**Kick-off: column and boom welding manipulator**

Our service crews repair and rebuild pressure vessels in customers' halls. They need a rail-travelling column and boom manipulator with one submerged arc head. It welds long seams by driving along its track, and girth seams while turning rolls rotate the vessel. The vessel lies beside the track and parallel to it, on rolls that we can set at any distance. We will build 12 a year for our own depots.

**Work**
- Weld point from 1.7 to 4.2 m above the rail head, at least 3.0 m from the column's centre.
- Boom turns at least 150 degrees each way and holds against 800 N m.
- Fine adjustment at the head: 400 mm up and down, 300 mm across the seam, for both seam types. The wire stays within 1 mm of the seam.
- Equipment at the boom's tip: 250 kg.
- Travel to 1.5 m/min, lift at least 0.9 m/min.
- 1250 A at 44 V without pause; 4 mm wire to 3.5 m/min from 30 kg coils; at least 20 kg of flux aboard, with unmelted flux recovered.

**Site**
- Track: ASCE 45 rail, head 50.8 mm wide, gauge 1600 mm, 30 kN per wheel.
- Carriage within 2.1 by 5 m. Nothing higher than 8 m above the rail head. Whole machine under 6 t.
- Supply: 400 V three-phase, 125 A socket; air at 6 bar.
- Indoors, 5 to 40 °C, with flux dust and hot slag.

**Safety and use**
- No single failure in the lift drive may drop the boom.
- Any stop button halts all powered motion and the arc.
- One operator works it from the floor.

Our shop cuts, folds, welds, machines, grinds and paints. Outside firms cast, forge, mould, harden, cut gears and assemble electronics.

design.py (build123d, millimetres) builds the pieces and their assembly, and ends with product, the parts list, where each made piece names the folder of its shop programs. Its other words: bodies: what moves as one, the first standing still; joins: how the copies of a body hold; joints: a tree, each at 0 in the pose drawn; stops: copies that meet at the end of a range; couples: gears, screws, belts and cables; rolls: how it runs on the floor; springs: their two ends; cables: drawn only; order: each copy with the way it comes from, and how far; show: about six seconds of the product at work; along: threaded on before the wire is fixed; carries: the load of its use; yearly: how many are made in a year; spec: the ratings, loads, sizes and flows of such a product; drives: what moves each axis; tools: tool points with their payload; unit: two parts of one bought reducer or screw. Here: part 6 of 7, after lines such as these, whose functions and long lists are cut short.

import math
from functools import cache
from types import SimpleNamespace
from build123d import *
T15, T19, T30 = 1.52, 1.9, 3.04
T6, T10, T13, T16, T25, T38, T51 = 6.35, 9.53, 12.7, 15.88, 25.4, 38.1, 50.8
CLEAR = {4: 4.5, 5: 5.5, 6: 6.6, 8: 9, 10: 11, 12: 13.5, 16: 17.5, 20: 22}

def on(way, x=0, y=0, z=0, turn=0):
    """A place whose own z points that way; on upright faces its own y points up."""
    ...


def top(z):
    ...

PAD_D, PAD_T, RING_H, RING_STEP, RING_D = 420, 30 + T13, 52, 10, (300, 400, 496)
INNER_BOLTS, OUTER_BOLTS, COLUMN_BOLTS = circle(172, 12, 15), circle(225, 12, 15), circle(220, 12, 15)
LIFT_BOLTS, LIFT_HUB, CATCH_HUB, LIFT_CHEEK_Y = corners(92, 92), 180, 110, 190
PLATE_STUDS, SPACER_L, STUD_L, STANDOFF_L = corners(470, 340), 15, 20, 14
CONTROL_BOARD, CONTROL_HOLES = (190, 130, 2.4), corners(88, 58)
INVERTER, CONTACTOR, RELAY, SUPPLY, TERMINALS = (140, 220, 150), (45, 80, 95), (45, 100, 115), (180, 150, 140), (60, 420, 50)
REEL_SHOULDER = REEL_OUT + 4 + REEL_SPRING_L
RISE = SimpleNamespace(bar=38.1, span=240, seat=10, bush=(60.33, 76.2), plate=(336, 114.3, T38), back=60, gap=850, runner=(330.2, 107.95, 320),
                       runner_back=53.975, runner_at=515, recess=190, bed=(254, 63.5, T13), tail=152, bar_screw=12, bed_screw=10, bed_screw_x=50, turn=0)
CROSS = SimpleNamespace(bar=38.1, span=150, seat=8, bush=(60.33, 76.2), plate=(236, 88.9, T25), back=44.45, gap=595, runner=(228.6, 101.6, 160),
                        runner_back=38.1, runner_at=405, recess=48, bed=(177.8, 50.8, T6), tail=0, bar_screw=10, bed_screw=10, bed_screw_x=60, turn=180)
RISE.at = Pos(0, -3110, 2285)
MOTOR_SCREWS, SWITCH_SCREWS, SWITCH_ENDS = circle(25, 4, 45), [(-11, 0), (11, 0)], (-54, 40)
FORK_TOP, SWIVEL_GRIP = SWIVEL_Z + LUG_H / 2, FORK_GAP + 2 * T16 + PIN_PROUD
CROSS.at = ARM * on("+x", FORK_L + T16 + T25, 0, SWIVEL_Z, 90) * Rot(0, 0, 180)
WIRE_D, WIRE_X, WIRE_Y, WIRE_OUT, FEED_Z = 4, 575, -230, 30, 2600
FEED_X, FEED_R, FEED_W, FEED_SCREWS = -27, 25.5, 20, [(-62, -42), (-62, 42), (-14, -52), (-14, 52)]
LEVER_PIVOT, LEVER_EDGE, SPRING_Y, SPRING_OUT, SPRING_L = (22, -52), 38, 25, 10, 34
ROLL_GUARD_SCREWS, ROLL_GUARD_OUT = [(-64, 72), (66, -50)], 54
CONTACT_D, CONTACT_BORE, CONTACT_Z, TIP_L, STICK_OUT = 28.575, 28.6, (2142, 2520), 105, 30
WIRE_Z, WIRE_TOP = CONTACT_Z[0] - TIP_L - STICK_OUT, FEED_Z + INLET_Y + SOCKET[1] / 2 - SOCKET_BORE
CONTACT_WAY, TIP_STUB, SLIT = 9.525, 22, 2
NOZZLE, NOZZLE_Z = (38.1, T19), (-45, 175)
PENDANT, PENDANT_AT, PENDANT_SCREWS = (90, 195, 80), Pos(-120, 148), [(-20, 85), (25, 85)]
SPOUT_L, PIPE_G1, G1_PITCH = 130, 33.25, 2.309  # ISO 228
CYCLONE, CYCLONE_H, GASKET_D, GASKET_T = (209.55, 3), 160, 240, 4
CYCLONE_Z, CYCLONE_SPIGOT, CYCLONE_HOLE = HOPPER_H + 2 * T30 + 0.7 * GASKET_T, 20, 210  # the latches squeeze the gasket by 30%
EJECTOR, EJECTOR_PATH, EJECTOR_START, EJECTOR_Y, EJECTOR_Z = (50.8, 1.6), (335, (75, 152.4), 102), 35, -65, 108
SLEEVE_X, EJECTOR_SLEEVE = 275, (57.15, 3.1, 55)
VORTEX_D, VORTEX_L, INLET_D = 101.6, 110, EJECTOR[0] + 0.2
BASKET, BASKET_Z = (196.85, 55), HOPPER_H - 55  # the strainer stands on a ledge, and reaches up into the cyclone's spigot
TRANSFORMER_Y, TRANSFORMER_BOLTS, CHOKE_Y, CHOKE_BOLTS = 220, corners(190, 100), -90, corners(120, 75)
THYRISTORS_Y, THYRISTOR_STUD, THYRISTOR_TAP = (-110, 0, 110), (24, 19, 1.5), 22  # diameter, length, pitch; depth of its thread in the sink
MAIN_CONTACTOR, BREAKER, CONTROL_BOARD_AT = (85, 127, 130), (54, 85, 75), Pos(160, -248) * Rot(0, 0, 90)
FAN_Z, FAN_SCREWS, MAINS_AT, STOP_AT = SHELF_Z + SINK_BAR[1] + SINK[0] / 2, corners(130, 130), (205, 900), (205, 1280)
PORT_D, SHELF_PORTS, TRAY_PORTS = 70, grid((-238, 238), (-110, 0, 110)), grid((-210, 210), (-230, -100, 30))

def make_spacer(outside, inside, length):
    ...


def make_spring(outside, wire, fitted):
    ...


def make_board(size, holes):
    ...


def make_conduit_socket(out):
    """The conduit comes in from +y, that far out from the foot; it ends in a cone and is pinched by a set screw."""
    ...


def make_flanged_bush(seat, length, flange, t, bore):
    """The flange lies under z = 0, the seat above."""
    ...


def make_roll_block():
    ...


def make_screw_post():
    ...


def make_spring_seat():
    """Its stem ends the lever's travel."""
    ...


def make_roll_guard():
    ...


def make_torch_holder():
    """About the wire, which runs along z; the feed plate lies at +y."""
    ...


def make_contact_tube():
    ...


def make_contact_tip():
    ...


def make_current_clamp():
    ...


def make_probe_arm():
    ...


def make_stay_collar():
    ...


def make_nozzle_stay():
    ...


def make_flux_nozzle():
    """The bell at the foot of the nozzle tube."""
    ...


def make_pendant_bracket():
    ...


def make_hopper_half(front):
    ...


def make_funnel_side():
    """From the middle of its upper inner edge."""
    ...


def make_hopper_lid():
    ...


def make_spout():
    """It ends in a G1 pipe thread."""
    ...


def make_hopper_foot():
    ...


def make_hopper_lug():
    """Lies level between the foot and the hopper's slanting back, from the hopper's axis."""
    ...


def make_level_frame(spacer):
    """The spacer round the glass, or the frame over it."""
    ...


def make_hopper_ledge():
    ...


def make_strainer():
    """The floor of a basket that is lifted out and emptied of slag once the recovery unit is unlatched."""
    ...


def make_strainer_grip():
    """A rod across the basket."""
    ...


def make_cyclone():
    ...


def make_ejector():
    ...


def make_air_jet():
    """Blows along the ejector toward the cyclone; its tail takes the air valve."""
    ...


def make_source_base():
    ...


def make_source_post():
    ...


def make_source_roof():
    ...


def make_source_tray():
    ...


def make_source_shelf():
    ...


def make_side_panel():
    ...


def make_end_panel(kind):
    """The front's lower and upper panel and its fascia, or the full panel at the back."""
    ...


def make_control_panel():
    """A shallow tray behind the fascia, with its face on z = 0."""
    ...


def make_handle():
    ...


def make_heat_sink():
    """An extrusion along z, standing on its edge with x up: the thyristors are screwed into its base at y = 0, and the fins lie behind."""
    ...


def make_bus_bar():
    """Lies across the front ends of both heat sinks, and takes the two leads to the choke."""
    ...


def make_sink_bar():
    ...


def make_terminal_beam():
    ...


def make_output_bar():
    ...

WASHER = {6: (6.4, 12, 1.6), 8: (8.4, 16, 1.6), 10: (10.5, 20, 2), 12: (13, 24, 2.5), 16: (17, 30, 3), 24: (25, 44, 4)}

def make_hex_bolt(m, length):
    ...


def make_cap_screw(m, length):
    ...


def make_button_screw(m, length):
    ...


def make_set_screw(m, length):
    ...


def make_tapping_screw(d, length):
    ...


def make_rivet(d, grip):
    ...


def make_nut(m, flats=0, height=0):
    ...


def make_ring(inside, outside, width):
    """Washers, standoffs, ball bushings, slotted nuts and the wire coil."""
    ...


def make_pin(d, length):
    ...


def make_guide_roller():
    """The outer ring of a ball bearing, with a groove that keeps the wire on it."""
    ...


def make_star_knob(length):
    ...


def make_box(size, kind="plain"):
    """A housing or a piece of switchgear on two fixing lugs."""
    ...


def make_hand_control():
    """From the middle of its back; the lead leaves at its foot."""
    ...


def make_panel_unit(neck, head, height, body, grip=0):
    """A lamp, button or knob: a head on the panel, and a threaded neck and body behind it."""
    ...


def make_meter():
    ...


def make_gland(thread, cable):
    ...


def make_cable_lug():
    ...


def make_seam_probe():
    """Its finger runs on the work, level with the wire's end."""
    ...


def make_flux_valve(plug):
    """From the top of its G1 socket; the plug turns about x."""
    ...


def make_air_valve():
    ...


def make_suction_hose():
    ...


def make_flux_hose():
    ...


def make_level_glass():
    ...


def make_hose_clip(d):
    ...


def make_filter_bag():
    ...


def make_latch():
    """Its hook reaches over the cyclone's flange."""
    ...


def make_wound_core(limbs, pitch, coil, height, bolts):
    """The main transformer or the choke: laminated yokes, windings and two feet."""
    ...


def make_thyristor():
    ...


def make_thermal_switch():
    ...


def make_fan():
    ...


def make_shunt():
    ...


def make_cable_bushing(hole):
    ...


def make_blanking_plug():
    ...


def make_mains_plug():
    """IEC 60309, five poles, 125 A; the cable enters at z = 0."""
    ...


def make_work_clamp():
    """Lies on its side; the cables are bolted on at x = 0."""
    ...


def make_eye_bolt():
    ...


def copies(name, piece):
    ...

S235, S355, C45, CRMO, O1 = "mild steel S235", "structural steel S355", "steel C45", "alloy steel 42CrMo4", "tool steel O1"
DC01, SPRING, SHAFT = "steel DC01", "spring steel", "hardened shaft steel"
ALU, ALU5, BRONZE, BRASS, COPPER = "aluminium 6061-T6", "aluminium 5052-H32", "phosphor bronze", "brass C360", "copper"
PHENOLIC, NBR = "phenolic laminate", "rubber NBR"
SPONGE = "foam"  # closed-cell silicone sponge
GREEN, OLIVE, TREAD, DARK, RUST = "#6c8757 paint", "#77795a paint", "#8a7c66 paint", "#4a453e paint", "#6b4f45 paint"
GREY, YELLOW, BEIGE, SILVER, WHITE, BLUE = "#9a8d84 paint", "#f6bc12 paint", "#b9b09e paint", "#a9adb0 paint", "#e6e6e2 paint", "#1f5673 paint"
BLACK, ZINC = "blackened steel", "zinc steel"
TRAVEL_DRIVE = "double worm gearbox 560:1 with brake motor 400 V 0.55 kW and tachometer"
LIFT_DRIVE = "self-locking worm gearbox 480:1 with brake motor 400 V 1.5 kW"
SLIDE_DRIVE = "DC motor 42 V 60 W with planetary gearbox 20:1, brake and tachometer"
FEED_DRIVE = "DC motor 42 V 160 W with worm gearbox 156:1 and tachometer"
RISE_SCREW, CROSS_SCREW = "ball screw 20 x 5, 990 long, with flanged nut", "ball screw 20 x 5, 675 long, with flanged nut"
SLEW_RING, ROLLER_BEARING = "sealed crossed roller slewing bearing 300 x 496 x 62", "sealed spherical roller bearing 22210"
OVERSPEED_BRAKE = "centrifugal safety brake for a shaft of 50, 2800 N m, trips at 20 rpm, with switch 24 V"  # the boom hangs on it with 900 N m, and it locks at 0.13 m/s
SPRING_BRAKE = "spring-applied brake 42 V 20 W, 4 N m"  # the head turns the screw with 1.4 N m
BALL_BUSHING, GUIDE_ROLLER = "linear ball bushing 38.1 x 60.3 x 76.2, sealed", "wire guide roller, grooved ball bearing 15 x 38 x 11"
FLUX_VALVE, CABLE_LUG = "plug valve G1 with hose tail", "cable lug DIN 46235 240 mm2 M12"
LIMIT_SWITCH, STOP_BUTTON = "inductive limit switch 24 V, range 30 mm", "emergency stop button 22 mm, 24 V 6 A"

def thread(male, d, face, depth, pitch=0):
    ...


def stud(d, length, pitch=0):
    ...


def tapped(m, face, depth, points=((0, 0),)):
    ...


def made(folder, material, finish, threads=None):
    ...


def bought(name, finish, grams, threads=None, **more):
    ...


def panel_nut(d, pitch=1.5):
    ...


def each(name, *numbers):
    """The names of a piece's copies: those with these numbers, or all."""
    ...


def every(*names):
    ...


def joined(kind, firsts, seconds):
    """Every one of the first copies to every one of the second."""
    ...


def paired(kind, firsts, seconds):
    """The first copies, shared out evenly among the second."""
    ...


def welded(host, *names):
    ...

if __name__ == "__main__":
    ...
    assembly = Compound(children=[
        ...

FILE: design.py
        *copies("Roll outer ring", make_guide_roller()),  # Roll outer ring
        *copies("Roll washer", make_ring(*WASHER[10])),  # Roll washer
        *copies("Roll screw", make_cap_screw(10, 35)),  # Roll screw
        *copies("Roll block", make_roll_block()),  # Roll block
        *copies("Block screw", make_cap_screw(6, 25)),  # Block screw
        *copies("Screw post", make_screw_post()),  # Screw post
        *copies("Post screw", make_cap_screw(6, 35)),  # Post screw
        *copies("Pressure spring", make_spring(19, 3.8, SPRING_L)),  # Pressure spring
        *copies("Spring seat", make_spring_seat()),  # Spring seat
        *copies("Pressure knob", make_star_knob(55)),  # Pressure knob
        *copies("Straightener screw", make_hex_bolt(10, 40)),  # Straightener screw
        *copies("Straightener nut", make_nut(10)),  # Straightener nut
        *copies("Guard spacer", make_spacer(12.7, CLEAR[6], ROLL_GUARD_OUT)),  # Guard spacer
        *copies("Roll guard", make_roll_guard()),  # Roll guard
        *copies("Roll guard screw", make_cap_screw(6, 70)),  # Roll guard screw
        *copies("Inlet guide", make_conduit_socket(WIRE_OUT)),  # Inlet guide
        *copies("Inlet guide screw", make_cap_screw(6, 55)),  # Inlet guide screw
        *copies("Torch holder", make_torch_holder()),  # Torch holder
        *copies("Holder screw", make_cap_screw(8, 70)),  # Holder screw
        *copies("Torch knob", make_star_knob(100)),  # Torch knob
        *copies("Contact tube", make_contact_tube()),  # Contact tube
        *copies("Contact tip", make_contact_tip()),  # Contact tip
        *copies("Current clamp", make_current_clamp()),  # Current clamp
        *copies("Clamp screw", make_cap_screw(8, 40)),  # Clamp screw
        *copies("Torch lug", make_cable_lug()),  # Torch lug
        *copies("Torch lug bolt", make_hex_bolt(12, 25)),  # Torch lug bolt
        *copies("Probe arm", make_probe_arm()),  # Probe arm
        *copies("Probe arm screw", make_set_screw(8, 16)),  # Probe arm screw
        *copies("Seam probe", make_seam_probe()),  # Seam probe
        *copies("Insulating sleeve", make_flanged_bush(38.1, 30, 46, 5, CONTACT_D - 0.09)),  # Insulating sleeve
        *copies("Stay collar", make_stay_collar()),  # Stay collar
        *copies("Collar screw", make_set_screw(8, 10)),  # Collar screw
        *copies("Nozzle stay", make_nozzle_stay()),  # Nozzle stay
        *copies("Nozzle tube", make_spacer(NOZZLE[0], NOZZLE[0] - 2 * NOZZLE[1], NOZZLE_Z[1] - NOZZLE_Z[0])),  # Nozzle tube
        *copies("Flux nozzle", make_flux_nozzle()),  # Flux nozzle
        *copies("Pendant bracket", make_pendant_bracket()),  # Pendant bracket
        *copies("Pendant bracket screw", make_cap_screw(8, 16)),  # Pendant bracket screw
        *copies("Head switch box", make_box(PENDANT, "switch")),  # Head switch box
        *copies("Head switch screw", make_cap_screw(5, 10)),  # Head switch screw
        *copies("Welding wire", make_pin(WIRE_D, WIRE_TOP - WIRE_Z)),  # Welding wire
        *copies("Hopper front", make_hopper_half(True)),  # Hopper front
        *copies("Hopper back", make_hopper_half(False)),  # Hopper back
        *copies("Funnel side", make_funnel_side()),  # Funnel side
        *copies("Spout", make_spout()),  # Spout
        *copies("Hopper lid", make_hopper_lid()),  # Hopper lid
        *copies("Hopper foot", make_hopper_foot()),  # Hopper foot
        *copies("Hopper lug", make_hopper_lug()),  # Hopper lug
        *copies("Hopper bolt", make_hex_bolt(10, 25)),  # Hopper bolt
        *copies("Level glass", make_level_glass()),  # Level glass
        *copies("Level spacer", make_level_frame(True)),  # Level spacer
        *copies("Level frame", make_level_frame(False)),  # Level frame
        *copies("Level rivet", make_rivet(4, T30 + 2 * T19)),  # Level rivet
        *copies("Cyclone gasket", make_spacer(GASKET_D, CYCLONE_HOLE, GASKET_T)),  # Cyclone gasket
        *copies("Hopper ledge", make_hopper_ledge()),  # Hopper ledge
        *copies("Strainer", make_strainer()),  # Strainer
        *copies("Strainer rim", make_spacer(BASKET[0], BASKET[0] - 2 * T19, BASKET[1])),  # Strainer rim
        *copies("Strainer grip", make_strainer_grip()),  # Strainer grip
        *copies("Cyclone flange", make_spacer(GASKET_D, CYCLONE[0] + 0.1, T30)),  # Cyclone flange
        *copies("Cyclone", make_cyclone()),  # Cyclone
        *copies("Cyclone roof", make_spacer(CYCLONE[0] - 2 * CYCLONE[1] - 0.1, VORTEX_D + 0.1, T30)),  # Cyclone roof
        *copies("Vortex tube", make_spacer(VORTEX_D, VORTEX_D - 2 * T19, VORTEX_L)),  # Vortex tube
        *copies("Ejector", make_ejector()),  # Ejector
        *copies("Ejector sleeve", make_spacer(EJECTOR_SLEEVE[0], EJECTOR_SLEEVE[0] - 2 * EJECTOR_SLEEVE[1], EJECTOR_SLEEVE[2])),  # Ejector sleeve
        *copies("Air jet", make_air_jet()),  # Air jet
        *copies("Air valve", make_air_valve()),  # Air valve
        *copies("Latch", make_latch()),  # Latch
        *copies("Latch screw", make_tapping_screw(4.8, 9.5)),  # Latch screw
        *copies("Filter bag", make_filter_bag()),  # Filter bag
        *copies("Bag strap", make_hose_clip(CYCLONE[0] + 4)),  # Bag strap
        *copies("Suction hose", make_suction_hose()),  # Suction hose
        *copies("Suction clip", make_hose_clip(EJECTOR[0] + 6)),  # Suction clip
        *copies("Flux valve", make_flux_valve(False)),  # Flux valve
        *copies("Valve plug", make_flux_valve(True)),  # Valve plug
        *copies("Flux hose", make_flux_hose()),  # Flux hose
        *copies("Flux clip", make_hose_clip(NOZZLE[0] - 2 * NOZZLE[1])),  # Flux clip
        *copies("Source base", make_source_base()),  # Source base
        *copies("Source washer", make_ring(*WASHER[10])),  # Source washer
        *copies("Source bolt", make_hex_bolt(10, 20)),  # Source bolt
        *copies("Source post", make_source_post()),  # Source post
        *copies("Source tray", make_source_tray()),  # Source tray
        *copies("Source shelf", make_source_shelf()),  # Source shelf
        *copies("Port bushing", make_cable_bushing(PORT_D)),  # Port bushing
        *copies("Source roof", make_source_roof()),  # Source roof
        *copies("Eye bolt", make_eye_bolt()),  # Eye bolt
        *copies("Eye nut", make_nut(20)),  # Eye nut
        *copies("Transformer", make_wound_core(3, 150, 140, 600, TRANSFORMER_BOLTS)),  # Transformer
        *copies("Choke", make_wound_core(2, 140, 125, 400, CHOKE_BOLTS)),  # Choke
        *copies("Core bolt", make_hex_bolt(12, 30)),  # Core bolt
        *copies("Terminal beam", make_terminal_beam()),  # Terminal beam
        *copies("Beam screw", make_cap_screw(8, 30)),  # Beam screw
        *copies("Output bar", make_output_bar()),  # Output bar
        *copies("Output screw", make_cap_screw(8, 30)),  # Output screw
        *copies("Output lug", make_cable_lug()),  # Output lug
        *copies("Output lug bolt", make_hex_bolt(12, 20)),  # Output lug bolt
        *copies("Shunt", make_shunt()),  # Shunt
        *copies("Shunt bolt", make_hex_bolt(12, 30)),  # Shunt bolt
        *copies("Sink bar", make_sink_bar()),  # Sink bar
        *copies("Sink washer", make_ring(*WASHER[6])),  # Sink washer
        *copies("Sink bar screw", make_cap_screw(6, 30)),  # Sink bar screw
        *copies("Heat sink", make_heat_sink()),  # Heat sink
        *copies("Sink screw", make_cap_screw(6, 30)),  # Sink screw
        *copies("Thyristor", make_thyristor()),  # Thyristor
        *copies("Thermal switch", make_thermal_switch()),  # Thermal switch
        *copies("Bus bar", make_bus_bar()),  # Bus bar
        *copies("Bus washer", make_ring(*WASHER[12])),  # Bus washer
        *copies("Bus bolt", make_hex_bolt(12, 35)),  # Bus bolt
        *copies("Main contactor", make_box(MAIN_CONTACTOR, "contactor")),  # Main contactor
        *copies("Control transformer", make_box(SUPPLY)),  # Control transformer
        *copies("Circuit breaker", make_box(BREAKER, "contactor")),  # Circuit breaker
        *copies("Shelf screw", make_cap_screw(5, 10)),  # Shelf screw
        *copies("Control board", make_board(CONTROL_BOARD, CONTROL_HOLES)),  # Control board
        *copies("Side panel", make_side_panel()),  # Side panel
        *copies("Blanking plug", make_blanking_plug()),  # Blanking plug
        *copies("Lower panel", make_end_panel("lower")),  # Lower panel
        *copies("Panel rivet", make_rivet(6, T19)),  # Panel rivet
        *copies("Upper panel", make_end_panel("upper")),  # Upper panel
        *copies("Fascia", make_end_panel("fascia")),  # Fascia
        *copies("Back panel", make_end_panel("full")),  # Back panel
        *copies("Panel screw", make_button_screw(6, 10)),  # Panel screw
        *copies("Control panel", make_control_panel()),  # Control panel
        *copies("Handle", make_handle()),  # Handle
        *copies("Handle screw", make_cap_screw(5, 10)),  # Handle screw
        *copies("Meter", make_meter()),  # Meter
        *copies("Meter nut", make_nut(40, 46, 6)),  # Meter nut
        *copies("Mains switch", make_panel_unit(22, 30, 4, 60, 38)),  # Mains switch
        *copies("Voltage knob", make_panel_unit(22, 68, 3, 40, 48)),  # Voltage knob
        *copies("Lamp", make_panel_unit(22, 26, 8, 40)),  # Lamp
        *copies("Control nut", make_nut(22, 27, 5)),  # Control nut
        *copies("Fan", make_fan()),  # Fan
        *copies("Fan screw", make_button_screw(6, 10)),  # Fan screw
        *copies("Mains gland", make_gland(50, 36)),  # Mains gland
        *copies("Mains plug", make_mains_plug()),  # Mains plug
        *copies("Work clamp", make_work_clamp()),  # Work clamp
        *copies("Mains gland nut", make_nut(50, 56, 6)),  # Mains gland nut
        *copies("Hand control", make_hand_control()),  # Hand control
        *copies("Hand gland", make_gland(25, 12)),  # Hand gland
        *copies("Hand gland nut", make_nut(25, 30, 6)),  # Hand gland nut
    ])

product = {
    "name": "Column and boom welding manipulator",
    "yearly": 12,
    "pieces": {
        # Carriage
        "Girder": made("girder", S355, GREEN),
        "Cross beam": made("cross_beam", S235, GREEN),
        "Column beam": made("column_beam", S355, GREEN),
        "Trimmer": made("trimmer", S355, GREEN),
        "Girder cap": made("girder_cap", S235, GREEN),
        "Earth block": made("earth_block", S235, GREEN),
        "Front deck": made("front_deck", S235, TREAD),
        "Middle deck": made("middle_deck", S235, TREAD),
        "Rear deck": made("rear_deck", S235, TREAD),
        "Skirt": made("skirt", S235, GREEN),
        "Skirt screw": {"bought": "ISO7380 M8x16"},
        "Air coupling": bought("quick coupling G1/4 on an M12 foot, 10 bar", "brass", 210, stud(12, 14)),
        "Deck bushing": bought("push-in cable bushing 120", "black plastic", 25),
        "Deck loop": made("deck_loop", S235, RUST),
        "Wheel cheek": made("wheel_cheek", S355, GREEN),
        "Bogie plate": made("bogie_plate", S355, GREEN),
        "Torque plate": made("torque_plate", S235, GREEN),
        "Slew pad": made("slew_pad", S355, GREEN),
        "Lock block": made("lock_block", S235, GREEN),
        "Rail hook": made("rail_hook", S355, GREEN),
        "Hook washer": {"bought": "ISO7089 M16"},
        "Hook bolt": {"bought": "ISO4017 M16x35"},
        "Track buffer": bought("rubber buffer 80 x 60 with M16 stud", "black rubber", 450, stud(16, 20), material="rubber NR"),
        "Travel gearmotor": bought(TRAVEL_DRIVE, BLUE, 50000),
        "Travel bolt": {"bought": "ISO4017 M12x30"},
        "Travel switch": bought(LIMIT_SWITCH, "#c9b98a plastic", 220),
        "Travel switch screw": {"bought": "ISO4762 M5x12"},
        "Slew inner ring": bought(SLEW_RING, BLACK, 20000),
        "Inner ring bolt": {"bought": "ISO4762 M20x65"},
        # Wheelsets, and both pinions in the same bearings
        "Bearing housing": made("bearing_housing", C45, BLACK),
        "Housing shim": made("housing_shim", DC01, ZINC),
        "Housing bolt": {"bought": "ISO4017 M12x35"},
        "Main outer ring": bought(ROLLER_BEARING, "steel", 420),
        "Main inner ring": bought(ROLLER_BEARING, "steel", 190),
        "Guide wheel": made("guide_wheel", C45, "steel"),
        "Floating wheel": made("floating_wheel", C45, "steel"),
        "Drive axle": made("drive_axle", C45, "steel"),
        "Idle axle": made("idle_axle", C45, "steel"),
        "Pinion shaft": made("pinion_shaft", C45, "steel"),
        "Pinion": made("pinion", CRMO, "steel"),
        "Hub key": bought("parallel key DIN 6885 A 14 x 9 x 100", "steel", 95),
        "Drive key": bought("parallel key DIN 6885 A 14 x 9 x 100", "steel", 95),
        "End washer": made("end_washer", S235, ZINC),
        "End lock washer": bought("wedge-lock washer pair M16", ZINC, 7),
        "End bolt": {"bought": "ISO4017 M16x35"},
        "Travel output": bought(TRAVEL_DRIVE, "steel", 3500),
        "Lift output": bought(LIFT_DRIVE, "steel", 2900),
        "Safety brake hub": bought(OVERSPEED_BRAKE, "steel", 1800),
        "Lock pad": bought("friction puck 30 x 35, moulded brake lining", "#4a3f36 plastic", 50),
        "Lock screw": bought("tommy screw M20 x 90 with a bar of 200", BLACK, 590, [thread(True, 20, top(90), 80)]),
        # Pedestal, column and ladder
        "Slew outer ring": bought(SLEW_RING, BLACK, 26000, tapped(20, top(RING_H), RING_H, OUTER_BOLTS)),
        "Foot flange": made("foot_flange", S355, GREEN),
        "Outer ring bolt": {"bought": "ISO4017 M20x70"},
        "Pedestal tube": made("pedestal_tube", S355, GREEN),
        "Edge strip": bought("rubber edge strip 25 x 3", "black rubber", 45, material="rubber EPDM"),
        "Pedestal flange": made("pedestal_flange", S355, GREEN),
        "Pedestal rib": made("pedestal_rib", S355, GREEN),
        "Stop lug": made("stop_lug", S355, GREEN),
        "Ladder lug": made("ladder_lug", S355, GREEN),
        "Column flange": made("column_flange", S355, GREEN),
        "Rack foot": made("rack_foot", S355, GREEN),
        "Column bolt": {"bought": "ISO4017 M20x65"},
        "Column": made("column", S355, "steel"),
        "Rack": made("rack", CRMO, "steel"),
        "Rack screw": {"bought": "ISO4762 M10x35"},
        "Rack stop": made("rack_stop", S355, DARK),
        "Rack stop screw": {"bought": "ISO4762 M12x45"},
        "Lift buffer": bought("rubber buffer 40 x 45 with M10 stud", "black rubber", 90, stud(10, 12), material="rubber NR"),
        "Column cap": made("column_cap", S355, DARK),
        "Cap screw": {"bought": "ISO4762 M10x45"},
        "Lifting eye": made("lifting_eye", S355, DARK),
        "Limit rod": made("limit_rod", S235, DARK),
        "Limit ring": made("limit_ring", S235, DARK),
        "Ladder rail": made("ladder_rail", S235, OLIVE),
        "Rung": made("rung", S235, OLIVE),
        "Cable hanger": made("cable_hanger", S235, OLIVE),
        "Ladder stay": made("ladder_stay", S235, OLIVE),
        "Stay bolt": {"bought": "ISO4017 M12x30"},
        # Saddle, lift drive and safety brake
        "Saddle end": made("saddle_end", S355, GREEN),
        "Saddle drive side": made("saddle_drive_side", S355, GREEN),
        "Saddle side": made("saddle_side", S355, GREEN),
        "Saddle front": made("saddle_front", S355, GREEN),
        "Lift cheek": made("lift_cheek", S355, GREEN),
        "Switch bracket": made("switch_bracket", S235, GREEN),
        "Guide bush": made("guide_bush", BRONZE, "bronze"),
        "Grease nipple": bought("grease nipple DIN 71412 A M6", ZINC, 3, stud(6, 5.5)),
        "Wiper": made("wiper", "felt", "grey felt"),
        "Wiper ring": made("wiper_ring", S235, ZINC),
        "Bush screw": {"bought": "ISO4762 M8x35"},
        "Key gib": made("key_gib", BRONZE, "bronze"),
        "Gib screw": {"bought": "ISO4762 M8x45"},
        "Lift switch": bought(LIMIT_SWITCH, "#c9b98a plastic", 220),
        "Lift switch screw": {"bought": "ISO4762 M5x12"},
        "Lift gearmotor": bought(LIFT_DRIVE, BLUE, 79000, tapped(16, on("-z"), 36, LIFT_BOLTS)),
        "Safety brake": bought(OVERSPEED_BRAKE, BLUE, 26000, tapped(16, on("-z"), 36, LIFT_BOLTS)),
        "Lift bolt": {"bought": "ISO4017 M16x40"},
        "Saddle back": made("saddle_back", S355, GREEN),
        "Back bolt": {"bought": "ISO4017 M12x35"},
        "Cable post": made("cable_post", S235, BLUE),
        "Cable post screw": {"bought": "ISO4762 M6x16"},
        "Isolator": bought("motor isolator 400 V 16 A in a housing", "#d5d3c8 plastic", 2200),
        "Warning horn": bought("travel warning horn 24 V 6 W", "#33363a plastic", 1400),
        "Junction box": bought("junction box with terminals 500 V 16 A", "#c9c8bf plastic", 700),
        "Bracket screw": {"bought": "ISO4762 M5x10"},
        # Control cabinet
        "Cabinet post": made("cabinet_post", S235, GREEN),
        "Cabinet shell": made("cabinet_shell", DC01, SILVER),
        "Cabinet roof": made("cabinet_roof", DC01, SILVER),
        "Cabinet floor": made("cabinet_floor", DC01, SILVER),
        "Cover nut": {"bought": "CLINCH M6"},
        "Cabinet cover": made("cabinet_cover", DC01, SILVER),
        "Cover screw": {"bought": "ISO7380 M6x12"},
        "Plate stud": made("plate_stud", S235, SILVER, [thread(True, 8, top(SPACER_L + STUD_L), STUD_L - 3)]),
        "Mounting plate": made("mounting_plate", S235, ZINC),
        "Plate nut": {"bought": "ISO4032 M8"},
        "Flat washer": {"bought": "ISO7089 M8"},
        "Cabinet bolt": {"bought": "ISO4017 M8x16"},
        "Travel inverter": bought("frequency inverter 400 V 0.75 kW with brake output", "#44484d plastic", 2400),
        "Drive supply": bought("power supply 400 V to 42 V 15 A with brake chopper, fused", "#8d9296 paint", 8000),
        "Safety relay": bought("emergency stop relay 24 V 6 A", "#e0c020 plastic", 400),
        "Terminal row": bought("terminal block, 20 ways with fuses, 500 V 32 A", "#9a9c98 plastic", 900),
        "Drive contactor": bought("contactor 400 V 18 A, coil 24 V", "#44484d plastic", 490),
        "Controller": bought("programmable controller 24 V 10 W with field bus, 4 analogue inputs, 4 analogue and 16 switching outputs", "#44484d plastic", 700),
        "Control supply": bought("power supply 400 V to 24 V 5 A, fused", "#8d9296 paint", 750),
        "Gear screw": {"bought": "ISO4762 M5x10"},
        "Earth stud": bought("earth stud M6", "brass", 22, stud(6, 8)),
        "Board standoff": {"bought": "STANDOFF M4x14"},
        "Driver board": made("driver_board", "FR4", "green"),
        "Board screw": {"bought": "ISO4762 M4x10"},
        "Cabinet gland": bought("cable gland M40", "#9a9c98 plastic", 70, stud(40, 12, 1.5)),
        "Gland nut": panel_nut(40),
        "Stop button": bought(STOP_BUTTON, "red plastic", 90, stud(22, 12, 1)),
        "Button nut": panel_nut(22, 1),
        # Boom
        "Boom root": made("boom_root", S355, GREEN),
        "Root dowel": {"bought": "ISO2338 16x40"},
        "Root bolt": {"bought": "ISO4017 M20x50"},
        "Duct side web": made("duct_side_web", S355, GREEN),
        "Boom web": made("boom_web", S355, GREEN),
        "Boom floor": made("boom_floor", S235, GREEN),
        "Boom top": made("boom_top", S355, GREEN),
        "Deep diaphragm": made("deep_diaphragm", S235, GREEN),
        "Tip diaphragm": made("tip_diaphragm", S235, GREEN),
        "Boom end": made("boom_end", S355, GREEN),
        "Boom nose": made("boom_nose", S355, GREEN),
        "Nose flange": made("nose_flange", S355, GREEN),
        "Nose bolt": {"bought": "ISO4762 M12x30"},
        "Nose washer": bought("small washer ISO 7092 M12", ZINC, 3),
        "Duct": made("duct", DC01, WHITE),
        "Duct screw": {"bought": "ISO7380 M6x10"},
        "Duct lid": made("duct_lid", DC01, WHITE),
        "Lid screw": {"bought": "TAPPING 4.8x9.5"},
        "Tip box": bought("junction box with terminals 60 V 10 A", "#b58c7c paint", 1100),
        "Tip box screw": {"bought": "ISO4762 M5x12"},
        "Air filter": bought("air filter and water trap G1/4, 10 bar", "#e4e4e0 paint", 1500),
        "Filter bolt": {"bought": "ISO4762 M8x14"},
        "Hoop": made("hoop", S235, RUST),
        "Hoop foot": made("hoop_foot", S235, RUST),
        "Hoop rail": made("hoop_rail", S235, RUST),
        "Hoop bolt": {"bought": "ISO4017 M8x16"},
        "Regulator plate": made("regulator_plate", S235, RUST),
        "Air regulator": bought("air regulator with gauge G1/4, 6 bar", "#d8d5cc paint", 600),
        "Regulator screw": {"bought": "ISO4762 M5x10"},
        # Wire reel
        "Reel foot": made("reel_foot", S235, DARK),
        "Reel bolt": {"bought": "ISO4017 M8x25"},
        "Reel post": made("reel_post", S235, DARK),
        "Reel head": made("reel_head", S235, DARK),
        "Reel axle": made("reel_axle", S355, DARK, [thread(True, 20, top(REEL_SHOULDER + 36), 31)]),
        "Brake washer": made("brake_washer", PHENOLIC, "#5a3a22 plastic"),
        "Reel washer": {"bought": "ISO7089 M24"},
        "Reel spring": made("reel_spring", SPRING, "steel"),
        "Reel flange": made("reel_flange", ALU5, "aluminium"),
        "Reel cover": made("reel_cover", ALU5, "aluminium"),
        "Reel hub": made("reel_hub", PHENOLIC, "#5a3a22 plastic"),
        "Reel pin": made("reel_pin", ALU, "aluminium"),
        "Reel screw": {"bought": "ISO7380 M6x16"},
        "Wing screw": bought("wing screw DIN 316 M6 x 16", ZINC, 12, stud(6, 16)),
        "Wire coil": bought("coil of coppered welding wire 4 mm, 30 kg", "copper", 30000),
        "Conduit stay": made("conduit_stay", S235, DARK),
        "Reel socket": made("reel_socket", PHENOLIC, "#5a3a22 plastic"),
        "Reel socket screw": {"bought": "ISO4762 M6x90"},
        "Conduit screw": {"bought": "ISO4026 M6x10"},
        # Vertical slide and cross slide
        "Vertical bed": made("vertical_bed", S235, GREEN),
        "Vertical foot plate": made("vertical_foot_plate", S235, GREEN),
        "Vertical drive plate": made("vertical_drive_plate", S235, GREEN),
        "Vertical bar": made("vertical_bar", SHAFT, "steel"),
        "Vertical bar screw": {"bought": "ISO4762 M12x35"},
        "Vertical bed screw": {"bought": "ISO4762 M10x30"},
        "Vertical stop": made("vertical_stop", NBR, "black rubber"),
        "Vertical runner": made("vertical_runner", ALU, DARK),
        "Vertical bushing": bought(BALL_BUSHING, "steel", 680),
        "Vertical screw": bought(RISE_SCREW, "steel", 2140, [thread(True, 15, top(RISE.gap + T38 + 9), 9, 1)]),
        "Vertical nut": bought(RISE_SCREW, "steel", 380),
        "Vertical cover": bought("spiral spring cover 27 x 48, 150 to 750 long", BLACK, 550),
        "Brake key": bought("parallel key DIN 6885 A 4 x 4 x 14", "steel", 2),
        "Brake hub": bought(SPRING_BRAKE, "steel", 50),
        "Screw brake": bought(SPRING_BRAKE, BLACK, 900),
        "Brake screw": {"bought": "ISO4762 M4x45"},
        "Cross bed": made("cross_bed", S235, DARK),
        "Cross foot plate": made("cross_foot_plate", S235, GREEN),
        "Cross drive plate": made("cross_drive_plate", S235, GREEN),
        "Cross bar": made("cross_bar", SHAFT, "steel"),
        "Cross bar screw": {"bought": "ISO4762 M10x25"},
        "Cross bed screw": {"bought": "ISO4762 M10x20"},
        "Cross stop": made("vertical_stop", NBR, "black rubber"),
        "Cross runner": made("cross_runner", ALU, DARK),
        "Cross bushing": bought(BALL_BUSHING, "steel", 680),
        "Cross screw": bought(CROSS_SCREW, "steel", 1510, [thread(True, 15, top(CROSS.gap + T25 + 9), 9, 1)]),
        "Cross nut": bought(CROSS_SCREW, "steel", 380),
        "Cross cover": bought("spiral spring cover 27 x 48, 50 to 500 long", BLACK, 400),
        "Nut screw": {"bought": "ISO4762 M6x20"},
        "Thrust outer ring": bought("double row angular ball bearing 3202-2RS", "steel", 45),
        "Thrust inner ring": bought("double row angular ball bearing 3202-2RS", "steel", 21),
        "Tail outer ring": {"bought": "BEARING 6001"},
        "Tail inner ring": {"bought": "BEARING 6001"},
        "Lock nut": bought("lock nut M15 x 1", BLACK, 12, [thread(False, 15, top(1), 7, 1)]),
        "Motor plate": made("motor_plate", ALU, DARK),
        "Motor plate screw": {"bought": "ISO4762 M6x22"},
        "Slide motor": bought(SLIDE_DRIVE, "#6f757c paint", 3600, tapped(5, top(0), 12, MOTOR_SCREWS)),
        "Slide motor shaft": bought(SLIDE_DRIVE, "steel", 65),
        "Motor screw": {"bought": "ISO4762 M5x20"},
        "Pulley": bought("timing pulley 24-5M-15", "aluminium", 70, [thread(False, 4, on("+x", 14, 0, 24), 8)]),
        "Pulley screw": {"bought": "ISO4026 M4x8"},
        "Belt": bought("timing belt 520-5M-15", "black rubber", 30, material="rubber CR"),
        "Belt guard": made("belt_guard", ALU, GREEN),
        "Cross guard": made("cross_guard", ALU, GREEN),
        "Guard cap": bought("snap-in domed cap 60 for a hole of 40", "#c4c2b8 plastic", 45, material="HDPE"),
        "Guard screw": {"bought": "ISO4762 M5x55"},
        "Slide switch": bought("inductive limit switch 24 V, flat", "#b8ab8a plastic", 180),
        "Slide switch screw": {"bought": "ISO4762 M5x25"},
        # Swivel
        "Swivel base": made("swivel_base", S355, DARK),
        "Swivel bolt": {"bought": "ISO4762 M12x45"},
        "Swivel lug": made("swivel_lug", S355, DARK),
        "Clamp washer": bought("heavy washer DIN 7349 M10", ZINC, 12),
        "Clamp lever": bought("clamping lever M10 x 40", BLACK, 150, stud(10, 40)),
        "Upper fork plate": made("upper_fork_plate", S355, DARK),
        "Lower fork plate": made("lower_fork_plate", S355, DARK),
        "Fork web": made("fork_web", S355, DARK),
        "Fork post": made("fork_post", S235, DARK),
        "Fork flange": made("fork_flange", S355, DARK),
        "Fork bolt": {"bought": "ISO4762 M10x35"},
        "Swivel pin": made("swivel_pin", C45, BLACK, [thread(True, 20, top(-SWIVEL_GRIP - 5), 31)]),
        "Swivel washer": bought("heavy washer DIN 7349 M20", ZINC, 72),
        "Swivel nut": {"bought": "ISO7040 M20"},
        # Welding head
        "Head plate": made("head_plate", S355, RUST),
        "Runner screw": {"bought": "ISO4762 M8x30"},
        "Insulator": made("insulator", PHENOLIC, "#5a3a22 plastic"),
        "Insulator back screw": {"bought": "ISO4762 M10x40"},
        "Insulator front screw": {"bought": "ISO4762 M10x40"},
        "Feed plate": made("feed_plate", ALU, "aluminium"),
        "Feed motor": bought(FEED_DRIVE, "#cfd0cc paint", 8000, tapped(8, top(0), 20, [(x - FEED_X, y) for x, y in FEED_SCREWS])),
        "Feed motor screw": {"bought": "ISO4762 M8x30"},
        "Feed shaft": bought(FEED_DRIVE, "steel", 400, tapped(6, top(T16 + WIRE_OUT + FEED_W / 2 - 0.5), 18)),
        "Feed key": bought("parallel key DIN 6885 A 6 x 6 x 16", "steel", 4),
        "Feed roll": made("feed_roll", O1, "steel"),
        "Feed washer": bought("fender washer 6.4 x 30", ZINC, 8),
        "Feed lock washer": bought("wedge-lock washer pair M6", ZINC, 1),
        "Feed screw": {"bought": "ISO4762 M6x16"},
        "Pressure lever": made("pressure_lever", ALU, "aluminium"),
        "Spring peg": {"bought": "ISO4762 M5x10"},
        "Pivot bush": made("pivot_bush", BRONZE, "bronze"),
        "Pivot screw": {"bought": "ISO4762 M10x35"},
        "Pressure stud": made("pressure_stud", C45, BLACK),
        "Roll stud": made("roll_stud", C45, BLACK),
        "Roll inner ring": bought(GUIDE_ROLLER, "steel", 14),
        "Roll outer ring": bought(GUIDE_ROLLER, "steel", 42),
        "Roll washer": {"bought": "ISO7089 M10"},
        "Roll screw": {"bought": "ISO4762 M10x35"},
        "Roll block": made("roll_block", S235, ZINC),
        "Block screw": {"bought": "ISO4762 M6x25"},
        "Screw post": made("screw_post", ALU, "aluminium"),
        "Post screw": {"bought": "ISO4762 M6x35"},
        "Pressure spring": made("pressure_spring", SPRING, "steel"),
        "Spring seat": made("spring_seat", BRASS, "brass"),
        "Pressure knob": bought("star knob screw M10 x 55", "#8a7350 plastic", 70, stud(10, 55)),
        "Straightener screw": {"bought": "ISO4017 M10x40"},
        "Straightener nut": {"bought": "ISO4032 M10"},
        "Guard spacer": made("guard_spacer", ALU, "aluminium"),
        "Roll guard": made("roll_guard", DC01, BEIGE),
        "Roll guard screw": {"bought": "ISO4762 M6x70"},
        "Inlet guide": made("inlet_guide", PHENOLIC, "#5a3a22 plastic"),
        "Inlet guide screw": {"bought": "ISO4762 M6x55"},
        "Torch holder": made("torch_holder", ALU, "aluminium"),
        "Holder screw": {"bought": "ISO4762 M8x70"},
        "Torch knob": bought("star knob screw M10 x 100", "#8a7350 plastic", 95, stud(10, 100)),
        "Contact tube": made("contact_tube", COPPER, "copper", tapped(16, on("-z"), TIP_STUB + 5)),
        "Contact tip": made("contact_tip", COPPER, "copper", [thread(True, 16, top(TIP_STUB), TIP_STUB - 4)]),
        "Current clamp": made("current_clamp", COPPER, "copper"),
        "Clamp screw": {"bought": "ISO4762 M8x40"},
        "Torch lug": bought(CABLE_LUG, "copper", 210),
        "Torch lug bolt": {"bought": "ISO4017 M12x25"},
        "Probe arm": made("probe_arm", PHENOLIC, "#d9d2c4 plastic"),
        "Probe arm screw": {"bought": "ISO4026 M8x16"},
        "Seam probe": bought("two-axis seam probe 24 V", "#9a8f84 paint", 450),
        "Insulating sleeve": made("insulating_sleeve", PHENOLIC, "#5a3a22 plastic"),
        "Stay collar": made("stay_collar", S235, DARK),
        "Collar screw": {"bought": "ISO4026 M8x10"},
        "Nozzle stay": made("nozzle_stay", S235, DARK),
        "Nozzle tube": made("nozzle_tube", ALU, "aluminium"),
        "Flux nozzle": made("flux_nozzle", ALU, "aluminium"),
        "Pendant bracket": made("pendant_bracket", S235, RUST),
        "Pendant bracket screw": {"bought": "ISO4762 M8x16"},
        "Head switch box": bought("switch box 24 V: weld start, wire inching, emergency stop with its own 6 A contact", "#d9956f paint", 1200),
        "Head switch screw": {"bought": "ISO4762 M5x10"},
        "Welding wire": bought("coppered welding wire 4 mm", "copper", 85),
        # Hopper and flux recovery
        "Hopper front": made("hopper_front", DC01, BEIGE),
        "Hopper back": made("hopper_back", DC01, BEIGE),
        "Funnel side": made("funnel_side", DC01, BEIGE),
        "Spout": made("spout", S235, BEIGE, [thread(True, PIPE_G1, top(17 - SPOUT_L), 17, G1_PITCH)]),
        "Hopper lid": made("hopper_lid", DC01, BEIGE),
        "Hopper foot": made("hopper_foot", S235, BEIGE),
        "Hopper lug": made("hopper_lug", S235, BEIGE),
        "Hopper bolt": {"bought": "ISO4017 M10x25"},
        "Level glass": bought("borosilicate sight glass 28 x 130 x 3", "clear", 25, material="glass"),
        "Level spacer": made("level_spacer", DC01, BEIGE),
        "Level frame": made("level_frame", DC01, BEIGE),
        "Level rivet": {"bought": "RIVET 4x6.84"},
        "Cyclone gasket": made("cyclone_gasket", SPONGE, "black rubber"),
        "Hopper ledge": made("hopper_ledge", DC01, BEIGE),
        "Strainer": made("strainer", DC01, SILVER),
        "Strainer rim": made("strainer_rim", S235, SILVER),
        "Strainer grip": made("strainer_grip", S235, SILVER),
        "Cyclone flange": made("cyclone_flange", DC01, SILVER),
        "Cyclone": made("cyclone", S235, SILVER),
        "Cyclone roof": made("cyclone_roof", DC01, SILVER),
        "Vortex tube": made("vortex_tube", S235, SILVER),
        "Ejector": made("ejector", S235, SILVER),
        "Ejector sleeve": made("ejector_sleeve", S235, SILVER),
        "Air jet": made("air_jet", S235, SILVER),

        "Air valve": bought("mini ball valve with hose tail, 10 bar", "brass", 90, stud(12, 12)),
        "Latch": bought("toggle latch", ZINC, 60),
        "Latch screw": {"bought": "TAPPING 4.8x9.5"},
        "Filter bag": bought("cotton filter bag for a 209 neck", "#a89888 fabric", 350, material="fabric"),
        "Bag strap": bought("band clamp 200 to 220", ZINC, 110),
        "Suction hose": bought("ribbed suction hose with cuff 50 x 1900", "#38363a rubber", 1500, material="silicone"),
        "Suction clip": bought("hose clip 50 to 70", ZINC, 35),
        "Flux valve": bought(FLUX_VALVE, "#7a6e68 paint", 650, [thread(False, PIPE_G1, top(0), 19, G1_PITCH)]),
        "Valve plug": bought(FLUX_VALVE, "#4a453e paint", 180),
        "Flux hose": bought("flux hose 1 inch x 950", "#9c8460 rubber", 480, material="silicone"),
        "Flux clip": bought("hose clip 25 to 40", ZINC, 25),
        # Power source
        "Source base": made("source_base", S235, GREY),
        "Source washer": {"bought": "ISO7089 M10"},
        "Source bolt": {"bought": "ISO4017 M10x20"},
        "Source post": made("source_post", S235, GREY),
        "Source tray": made("source_tray", S235, GREY),
        "Source shelf": made("source_shelf", S235, GREY),
        "Port bushing": bought("push-in cable bushing 70", "black plastic", 14),
        "Source roof": made("source_roof", S235, GREY),
        "Eye bolt": bought("eye bolt DIN 580 M20", ZINC, 450, stud(20, 30)),
        "Eye nut": {"bought": "ISO4032 M20"},
        "Transformer": bought("double-star welding transformer 3 x 400 V, 70 kVA, with interphase winding and thermal switch", "#8a5a34 paint", 235000, tapped(12, on("-z"), 20, TRANSFORMER_BOLTS)),
        "Choke": bought("smoothing choke 1250 A", "#8a5a34 paint", 75000, tapped(12, on("-z"), 20, CHOKE_BOLTS)),
        "Core bolt": {"bought": "ISO4017 M12x30"},
        "Terminal beam": made("terminal_beam", PHENOLIC, "#5a3a22 plastic"),
        "Beam screw": {"bought": "ISO4762 M8x30"},
        "Output bar": made("output_bar", COPPER, "copper"),
        "Output screw": {"bought": "ISO4762 M8x30"},
        "Output lug": bought(CABLE_LUG, "copper", 210),
        "Output lug bolt": {"bought": "ISO4017 M12x20"},
        "Shunt": bought("measuring shunt 1500 A 60 mV", "brass", 900),
        "Shunt bolt": {"bought": "ISO4017 M12x30"},
        "Sink bar": made("sink_bar", PHENOLIC, "#5a3a22 plastic"),
        "Sink washer": {"bought": "ISO7089 M6"},
        "Sink bar screw": {"bought": "ISO4762 M6x30"},
        "Heat sink": made("heat_sink", "aluminium 6063-T6", "aluminium"),
        "Sink screw": {"bought": "ISO4762 M6x30"},
        "Thyristor": bought("stud thyristor 600 V 300 A, M24 x 1.5", "#d8d4c8 plastic", 490, stud(*THYRISTOR_STUD)),
        "Thermal switch": bought("thermal switch 85 C, normally closed, 24 V 2 A, on an insulated M5 stud", "brass", 12, stud(5, 6)),
        "Bus bar": made("bus_bar", COPPER, "tin"),
        "Bus washer": {"bought": "ISO7089 M12"},
        "Bus bolt": {"bought": "ISO4017 M12x35"},
        "Main contactor": bought("contactor 400 V 125 A, coil 24 V", "#44484d plastic", 1800),
        "Control transformer": bought("control transformer 400 V to 42 V and 24 V DC, 900 VA, fused", "#8d9296 paint", 11000),
        "Circuit breaker": bought("circuit breaker 400 V 3 x 16 A", "#d5d3c8 plastic", 380),
        "Shelf screw": {"bought": "ISO4762 M5x10"},
        "Control board": made("control_board", "FR4", "green"),
        "Side panel": made("side_panel", DC01, YELLOW),
        "Blanking plug": bought("snap-in blanking plug 20", "black plastic", 3, material="HDPE"),
        "Lower panel": made("lower_panel", DC01, GREY),
        "Panel rivet": {"bought": "RIVET 6x1.9"},
        "Upper panel": made("upper_panel", DC01, GREY),
        "Fascia": made("fascia", DC01, GREY),
        "Back panel": made("back_panel", DC01, GREY),
        "Panel screw": {"bought": "ISO7380 M6x10"},
        "Control panel": made("control_panel", DC01, GREY),
        "Handle": made("handle", S235, BLACK),
        "Handle screw": {"bought": "ISO4762 M5x10"},
        "Meter": bought("moving coil panel meter 60 mV", "white plastic", 120, stud(40, 30, 1.5)),
        "Meter nut": panel_nut(40),
        "Mains switch": bought("rotary control switch 400 V 10 A with knob", "black plastic", 130, stud(22, 12, 1)),
        "Voltage knob": bought("potentiometer 10k with dial and knob", "black plastic", 110, stud(22, 12, 1)),
        "Lamp": bought("pilot lamp 24 V 1 W", "#6b3a2a plastic", 25, stud(22, 12, 1)),
        "Control nut": panel_nut(22, 1),
        "Fan": bought("axial fan 400 V 120 W, 1800 m3 an hour", "black paint", 4200, tapped(6, on("-z"), 12, FAN_SCREWS)),
        "Fan screw": {"bought": "ISO7380 M6x10"},
        "Mains gland": bought("cable gland M50 with strain relief", "black plastic", 110, stud(50, 12, 1.5)),
        "Mains plug": bought("plug IEC 60309, 400 V 125 A, five poles", "#a8382c plastic", 1500),
        "Work clamp": bought("screw earth clamp 1250 A", "#5c5040 paint", 3400),
        "Mains gland nut": panel_nut(50),
        "Hand control": bought("pendant station 24 V with holding magnet, field bus, 12 buttons, 2 speed knobs and emergency stop", "#d8b020 plastic", 1300),
        "Hand gland": bought("cable gland M25 with strain relief", "black plastic", 30, stud(25, 12, 1.5)),
        "Hand gland nut": panel_nut(25),
    },
    "bodies": {
        "carriage": each("Girder"),
        "saddle": every("Saddle end", "Saddle drive side", "Saddle side", "Saddle front", "Lift cheek", "Switch bracket", "Guide bush", "Grease nipple", "Wiper",
            "Wiper ring", "Bush screw", "Key gib", "Flat washer", "Gib screw", "Lift switch", "Lift switch screw", "Lift gearmotor", "Safety brake", "Lift bolt",
            "Saddle back", "Back bolt", "Cable post", "Cable post screw", "Isolator", "Warning horn", "Junction box", "Bracket screw", "Cabinet post",
            "Cabinet shell", "Cabinet roof", "Cabinet floor", "Cover nut", "Cabinet cover", "Cover screw", "Plate stud", "Mounting plate",
            "Plate nut", "Cabinet bolt", "Travel inverter", "Drive supply", "Safety relay", "Drive contactor", "Controller", "Control supply",
            "Gear screw", "Driver board", "Cabinet gland", "Gland nut", "Boom root", "Root dowel", "Root bolt", "Duct side web", "Boom web", "Boom floor", "Boom top",
            "Deep diaphragm", "Tip diaphragm", "Boom end", "Boom nose", "Nose flange", "Nose bolt", "Nose washer", "Duct", "Duct screw", "Duct lid", "Lid screw",
            "Tip box", "Tip box screw", "Air filter", "Filter bolt", "Hoop", "Hoop foot", "Hoop rail", "Hoop bolt", "Regulator plate", "Air regulator",
            "Regulator screw", "Reel foot", "Reel bolt", "Reel post", "Reel head", "Reel axle", "Brake washer", "Reel washer", "Reel spring",
            "Conduit stay", "Reel socket", "Reel socket screw", "Vertical bed", "Vertical foot plate", "Vertical drive plate", "Vertical bar",
            "Vertical bar screw", "Vertical bed screw", "Vertical stop", "Vertical cover", "Screw brake", "Brake screw", "Belt guard", "Guard cap")
            + each("Bearing housing", 9, 10, 11, 12) + each("Housing shim", 9, 10, 11, 12) + each("Housing bolt", *range(33, 49)) + each("Main outer ring", 9, 10, 11, 12)
            + each("Earth stud", 1) + each("Terminal row", 1) + each("Board standoff", *range(1, 13)) + each("Board screw", *range(1, 13)) + each("Stop button", 1)
            + each("Button nut", 1) + each("Conduit screw", 1) + each("Thrust outer ring", 1) + each("Tail outer ring", 1) + each("Motor plate", 1)
            + each("Motor plate screw", 1, 2, 3, 4) + each("Slide motor", 1) + each("Motor screw", 1, 2, 3, 4) + each("Belt", 1)
            + each("Guard screw", 1, 2, 3, 4) + each("Slide switch", 1, 2) + each("Slide switch screw", 1, 2, 3, 4) + each("Swivel washer", 2) + each("Swivel nut", 2),
        "driven wheels": every("Drive axle", "Travel output") + each("Main inner ring", 1, 2, 3, 4) + each("Guide wheel", 1) + each("Floating wheel", 1)
            + each("Hub key", 1, 2) + each("Drive key", 1, 2) + each("End washer", 1, 2) + each("End lock washer", 1, 2) + each("End bolt", 1, 2),
        "left idler": each("Main inner ring", 5, 6) + each("Guide wheel", 2) + each("Idle axle", 1) + each("Hub key", 3) + each("End washer", 3)
            + each("End lock washer", 3) + each("End bolt", 3),
        "right idler": each("Main inner ring", 7, 8) + each("Floating wheel", 2) + each("Idle axle", 2) + each("Hub key", 4) + each("End washer", 4)
            + each("End lock washer", 4) + each("End bolt", 4),
        "pinion": every("Lift output") + each("Pinion shaft", 1) + each("Pinion", 1) + each("Main inner ring", 9, 10) + each("Hub key", 5) + each("Drive key", 3)
            + each("End washer", 5) + each("End lock washer", 5) + each("End bolt", 5),
        "brake pinion": every("Safety brake hub") + each("Pinion shaft", 2) + each("Pinion", 2) + each("Main inner ring", 11, 12) + each("Hub key", 6) + each("Drive key", 4)
            + each("End washer", 6) + each("End lock washer", 6) + each("End bolt", 6),
        "lock": every("Lock screw"),
        "column": every("Slew outer ring", "Foot flange", "Outer ring bolt", "Pedestal tube", "Edge strip", "Pedestal flange", "Pedestal rib", "Stop lug",
            "Ladder lug", "Column flange", "Rack foot", "Column bolt", "Column", "Rack", "Rack screw", "Rack stop", "Rack stop screw", "Lift buffer", "Column cap", "Cap screw",
            "Lifting eye", "Limit rod", "Limit ring", "Ladder rail", "Rung", "Cable hanger", "Ladder stay", "Stay bolt"),
        "reel": every("Reel flange", "Reel cover", "Reel hub", "Reel pin", "Reel screw", "Wing screw", "Wire coil"),
        "vertical runner": every("Vertical runner", "Vertical bushing", "Vertical nut", "Swivel base", "Swivel bolt", "Swivel lug", "Clamp washer", "Clamp lever")
            + each("Nut screw", 1, 2, 3, 4),
        "vertical screw": every("Vertical screw", "Brake key", "Brake hub") + each("Thrust inner ring", 1) + each("Tail inner ring", 1) + each("Lock nut", 1) + each("Pulley", 1)
            + each("Pulley screw", 1),
        "arm": every("Cross bed", "Cross foot plate", "Cross drive plate", "Cross bar", "Cross bar screw", "Cross bed screw", "Cross stop", "Cross cover", "Cross guard",
            "Upper fork plate", "Lower fork plate", "Fork web", "Fork post", "Fork flange", "Fork bolt", "Swivel pin") + each("Swivel washer", 1) + each("Swivel nut", 1)
            + each("Thrust outer ring", 2) + each("Tail outer ring", 2) + each("Motor plate", 2) + each("Motor plate screw", 5, 6, 7, 8) + each("Slide motor", 2)
            + each("Motor screw", 5, 6, 7, 8) + each("Belt", 2) + each("Guard screw", 5, 6, 7, 8) + each("Slide switch", 3, 4)
            + each("Slide switch screw", 5, 6, 7, 8),
        "head": every("Cross runner", "Cross bushing", "Cross nut", "Head plate", "Runner screw", "Insulator", "Insulator back screw", "Insulator front screw",
            "Feed plate", "Feed motor", "Feed motor screw", "Pivot bush", "Pivot screw", "Roll stud", "Roll block", "Block screw", "Screw post", "Post screw",
            "Pressure spring", "Spring seat", "Pressure knob", "Straightener screw", "Straightener nut", "Guard spacer", "Roll guard", "Roll guard screw",
            "Inlet guide", "Inlet guide screw", "Hopper ledge", "Strainer rim", "Strainer grip", "Ejector sleeve",
            "Torch holder", "Holder screw", "Torch knob", "Contact tube", "Contact tip", "Current clamp", "Clamp screw", "Torch lug", "Torch lug bolt", "Probe arm",
            "Probe arm screw", "Seam probe", "Insulating sleeve", "Stay collar", "Collar screw", "Nozzle stay", "Nozzle tube", "Flux nozzle", "Pendant bracket",
            "Pendant bracket screw", "Head switch box", "Head switch screw", "Hopper front", "Hopper back", "Funnel side", "Spout", "Hopper lid", "Hopper foot",
            "Hopper lug", "Hopper bolt", "Level glass", "Level spacer", "Level frame", "Level rivet", "Cyclone gasket", "Strainer", "Cyclone flange", "Cyclone",
            "Cyclone roof", "Vortex tube", "Ejector", "Air jet", "Air valve", "Latch", "Latch screw", "Filter bag", "Bag strap", "Suction hose", "Suction clip",
            "Flux valve", "Flux hose", "Flux clip") + each("Nut screw", 5, 6, 7, 8) + each("Roll inner ring", 2, 3) + each("Roll washer", 2, 3)
            + each("Roll screw", 2, 3) + each("Conduit screw", 2),
        "cross screw": every("Cross screw") + each("Thrust inner ring", 2) + each("Tail inner ring", 2) + each("Lock nut", 2) + each("Pulley", 2)
            + each("Pulley screw", 2),
        "vertical motor": each("Slide motor shaft", 1) + each("Pulley", 3) + each("Pulley screw", 3),
        "cross motor": each("Slide motor shaft", 2) + each("Pulley", 4) + each("Pulley screw", 4),
        "feed roll": every("Feed shaft", "Feed key", "Feed roll", "Feed washer", "Feed lock washer", "Feed screw"),
        "lever": every("Pressure lever", "Spring peg", "Pressure stud") + each("Roll inner ring", 1) + each("Roll washer", 1) + each("Roll screw", 1),
        "pressure roll": each("Roll outer ring", 1),
        "lower roll": each("Roll outer ring", 2),
        "upper roll": each("Roll outer ring", 3),
        "wire": every("Welding wire"),
        "valve": every("Valve plug"),
    },
    "joins": [
        *welded("Girder", "Cross beam", "Column beam", "Front deck", "Middle deck", "Rear deck"), *welded("Column beam", "Trimmer"),
        ["Girder cap-1", "Girder-1", "weld"], *welded("Girder cap", "Earth block"), *paired("weld", each("Deck loop"), every("Front deck", "Rear deck")),
        *paired("weld", each("Wheel cheek"), 2 * each("Girder")), *paired("weld", each("Bogie plate"), 4 * each("Girder")),
        *joined("weld", each("Torque plate"), each("Cross beam", 3)), *welded("Middle deck", "Slew pad", "Lock block"),
        # The pad is welded to the frame first, with a fillet of 12 on all four beams; the deck plates go on after it, and are welded to the beams from below
        *welded("Slew pad", "Column beam", "Trimmer"), *welded("Middle deck", "Column beam", "Trimmer", "Front deck", "Rear deck"),
        *joined("weld", each("Front deck"), each("Cross beam", 1, 2, 3)), *joined("weld", each("Rear deck"), each("Cross beam", 4, 5)), ["Middle deck-1", "Cross beam-3", "weld"],
        # Inner rings sit on k5 seats that are drawn at their nominal size, and the gearboxes' hollow shafts are keyed on a transition fit
        *paired("press", each("Main inner ring"), every("Drive axle", "Idle axle", "Pinion shaft")), *paired("press", each("Main outer ring"), each("Bearing housing")),
        *paired("press", every("Lift output", "Safety brake hub"), each("Pinion shaft")), *joined("press", each("Drive axle"), each("Travel output")),
        *welded("Pedestal tube", "Foot flange", "Pedestal flange", "Pedestal rib", "Ladder lug"), *welded("Foot flange", "Pedestal rib", "Stop lug"), *welded("Column", "Column flange"), *welded("Column flange", "Rack foot"),
        *welded("Column cap", "Lifting eye", "Limit rod"), *welded("Limit ring", "Limit rod"), *welded("Ladder rail", "Rung", "Ladder stay"),
        ["Cable hanger-1", "Ladder rail-2", "weld"],
        *welded("Saddle end", "Saddle drive side", "Saddle side", "Saddle front", "Lift cheek"), *welded("Saddle front", "Saddle drive side", "Saddle side"),
        *welded("Saddle drive side", "Switch bracket"), *welded("Saddle back", "Cabinet post"),
        *welded("Cabinet shell", "Cabinet roof", "Cabinet floor", "Plate stud"), *joined("press", each("Cover nut"), each("Cabinet shell")),
        *paired("press", each("Board standoff"), 3 * each("Mounting plate") + each("Source shelf")), *joined("press", each("Root dowel"), each("Saddle front")),
        *welded("Boom root", "Duct side web", "Boom web", "Boom floor", "Boom top"), *welded("Boom end", "Duct side web", "Boom web", "Boom floor", "Boom top", "Boom nose"),
        *joined("weld", every("Boom floor", "Boom top", "Deep diaphragm", "Tip diaphragm"), every("Duct side web", "Boom web")), *welded("Boom nose", "Nose flange"),
        *paired("weld", each("Hoop foot"), each("Hoop")), *welded("Hoop", "Hoop rail"), *joined("weld", each("Regulator plate"), each("Hoop rail", 3, 4)),
        *welded("Reel post", "Reel foot", "Reel head"), *welded("Reel head", "Reel axle", "Conduit stay"),
        *joined("press", each("Vertical bushing"), each("Vertical runner")), *joined("press", each("Cross bushing"), each("Cross runner")),
        *paired("press", each("Tail inner ring"), every("Vertical screw", "Cross screw")), ["Brake hub-1", "Vertical screw-1", "press"], ["Guard cap-1", "Belt guard-1", "snap"],
        *[join for name in ("Vertical", "Cross") for join in paired("glue", each(f"{name} stop"), every(f"{name} foot plate", f"{name} drive plate"))],
        *welded("Swivel base", "Swivel lug"), *joined("weld", every("Fork web", "Fork post", "Fork flange"), every("Upper fork plate", "Lower fork plate")),
        ["Current clamp-1", "Contact tube-1", "clamp"], ["Insulating sleeve-1", "Contact tube-1", "press"], *welded("Nozzle stay", "Stay collar"),
        ["Flux nozzle-1", "Nozzle tube-1", "weld"],
        *welded("Hopper front", "Hopper back"), *joined("weld", every("Hopper lid", "Hopper ledge"), every("Hopper front", "Hopper back")),
        *welded("Strainer rim", "Strainer", "Strainer grip"), ["Strainer-1", "Hopper ledge-1", "rests"],
        *joined("weld", each("Funnel side", 1, 2, 4), each("Hopper front")), *joined("weld", each("Funnel side", 2, 3, 4), each("Hopper back")), *welded("Spout", "Funnel side"),
        *joined("weld", each("Hopper lug"), every("Hopper back", "Hopper foot")), *welded("Cyclone", "Cyclone flange", "Cyclone roof", "Ejector"),
        *welded("Cyclone roof", "Vortex tube"), *welded("Ejector", "Air jet", "Ejector sleeve"), ["Level glass-1", "Hopper front-1", "glue"],
        ["Cyclone gasket-1", "Hopper lid-1", "glue"], ["Cyclone flange-1", "Cyclone gasket-1", "rests"],  # the two latches draw it down
        ["Bag strap-1", "Filter bag-1", "clamp"], ["Filter bag-1", "Cyclone-1", "clamp"], ["Suction clip-1", "Suction hose-1", "clamp"],
        ["Suction hose-1", "Ejector-1", "press"],  # its cuff is pushed on by hand, and the clip squeezes it
        *joined("clamp", each("Flux clip"), each("Flux hose")), ["Flux hose-1", "Flux valve-1", "clamp"],
        ["Deck bushing-1", "Front deck-1", "press"], ["Edge strip-1", "Pedestal tube-1", "glue"],
        *paired("press", each("Port bushing"), every("Source tray", "Source shelf")),
        *welded("Source post", "Source base", "Source tray", "Source shelf", "Source roof"), *welded("Fascia", "Control panel"), ["Work clamp-1", "Front deck-1", "rests"],
        ["Hand control-1", "Back panel-1", "magnet"], *paired("snap", each("Blanking plug"), each("Side panel")),
    ],
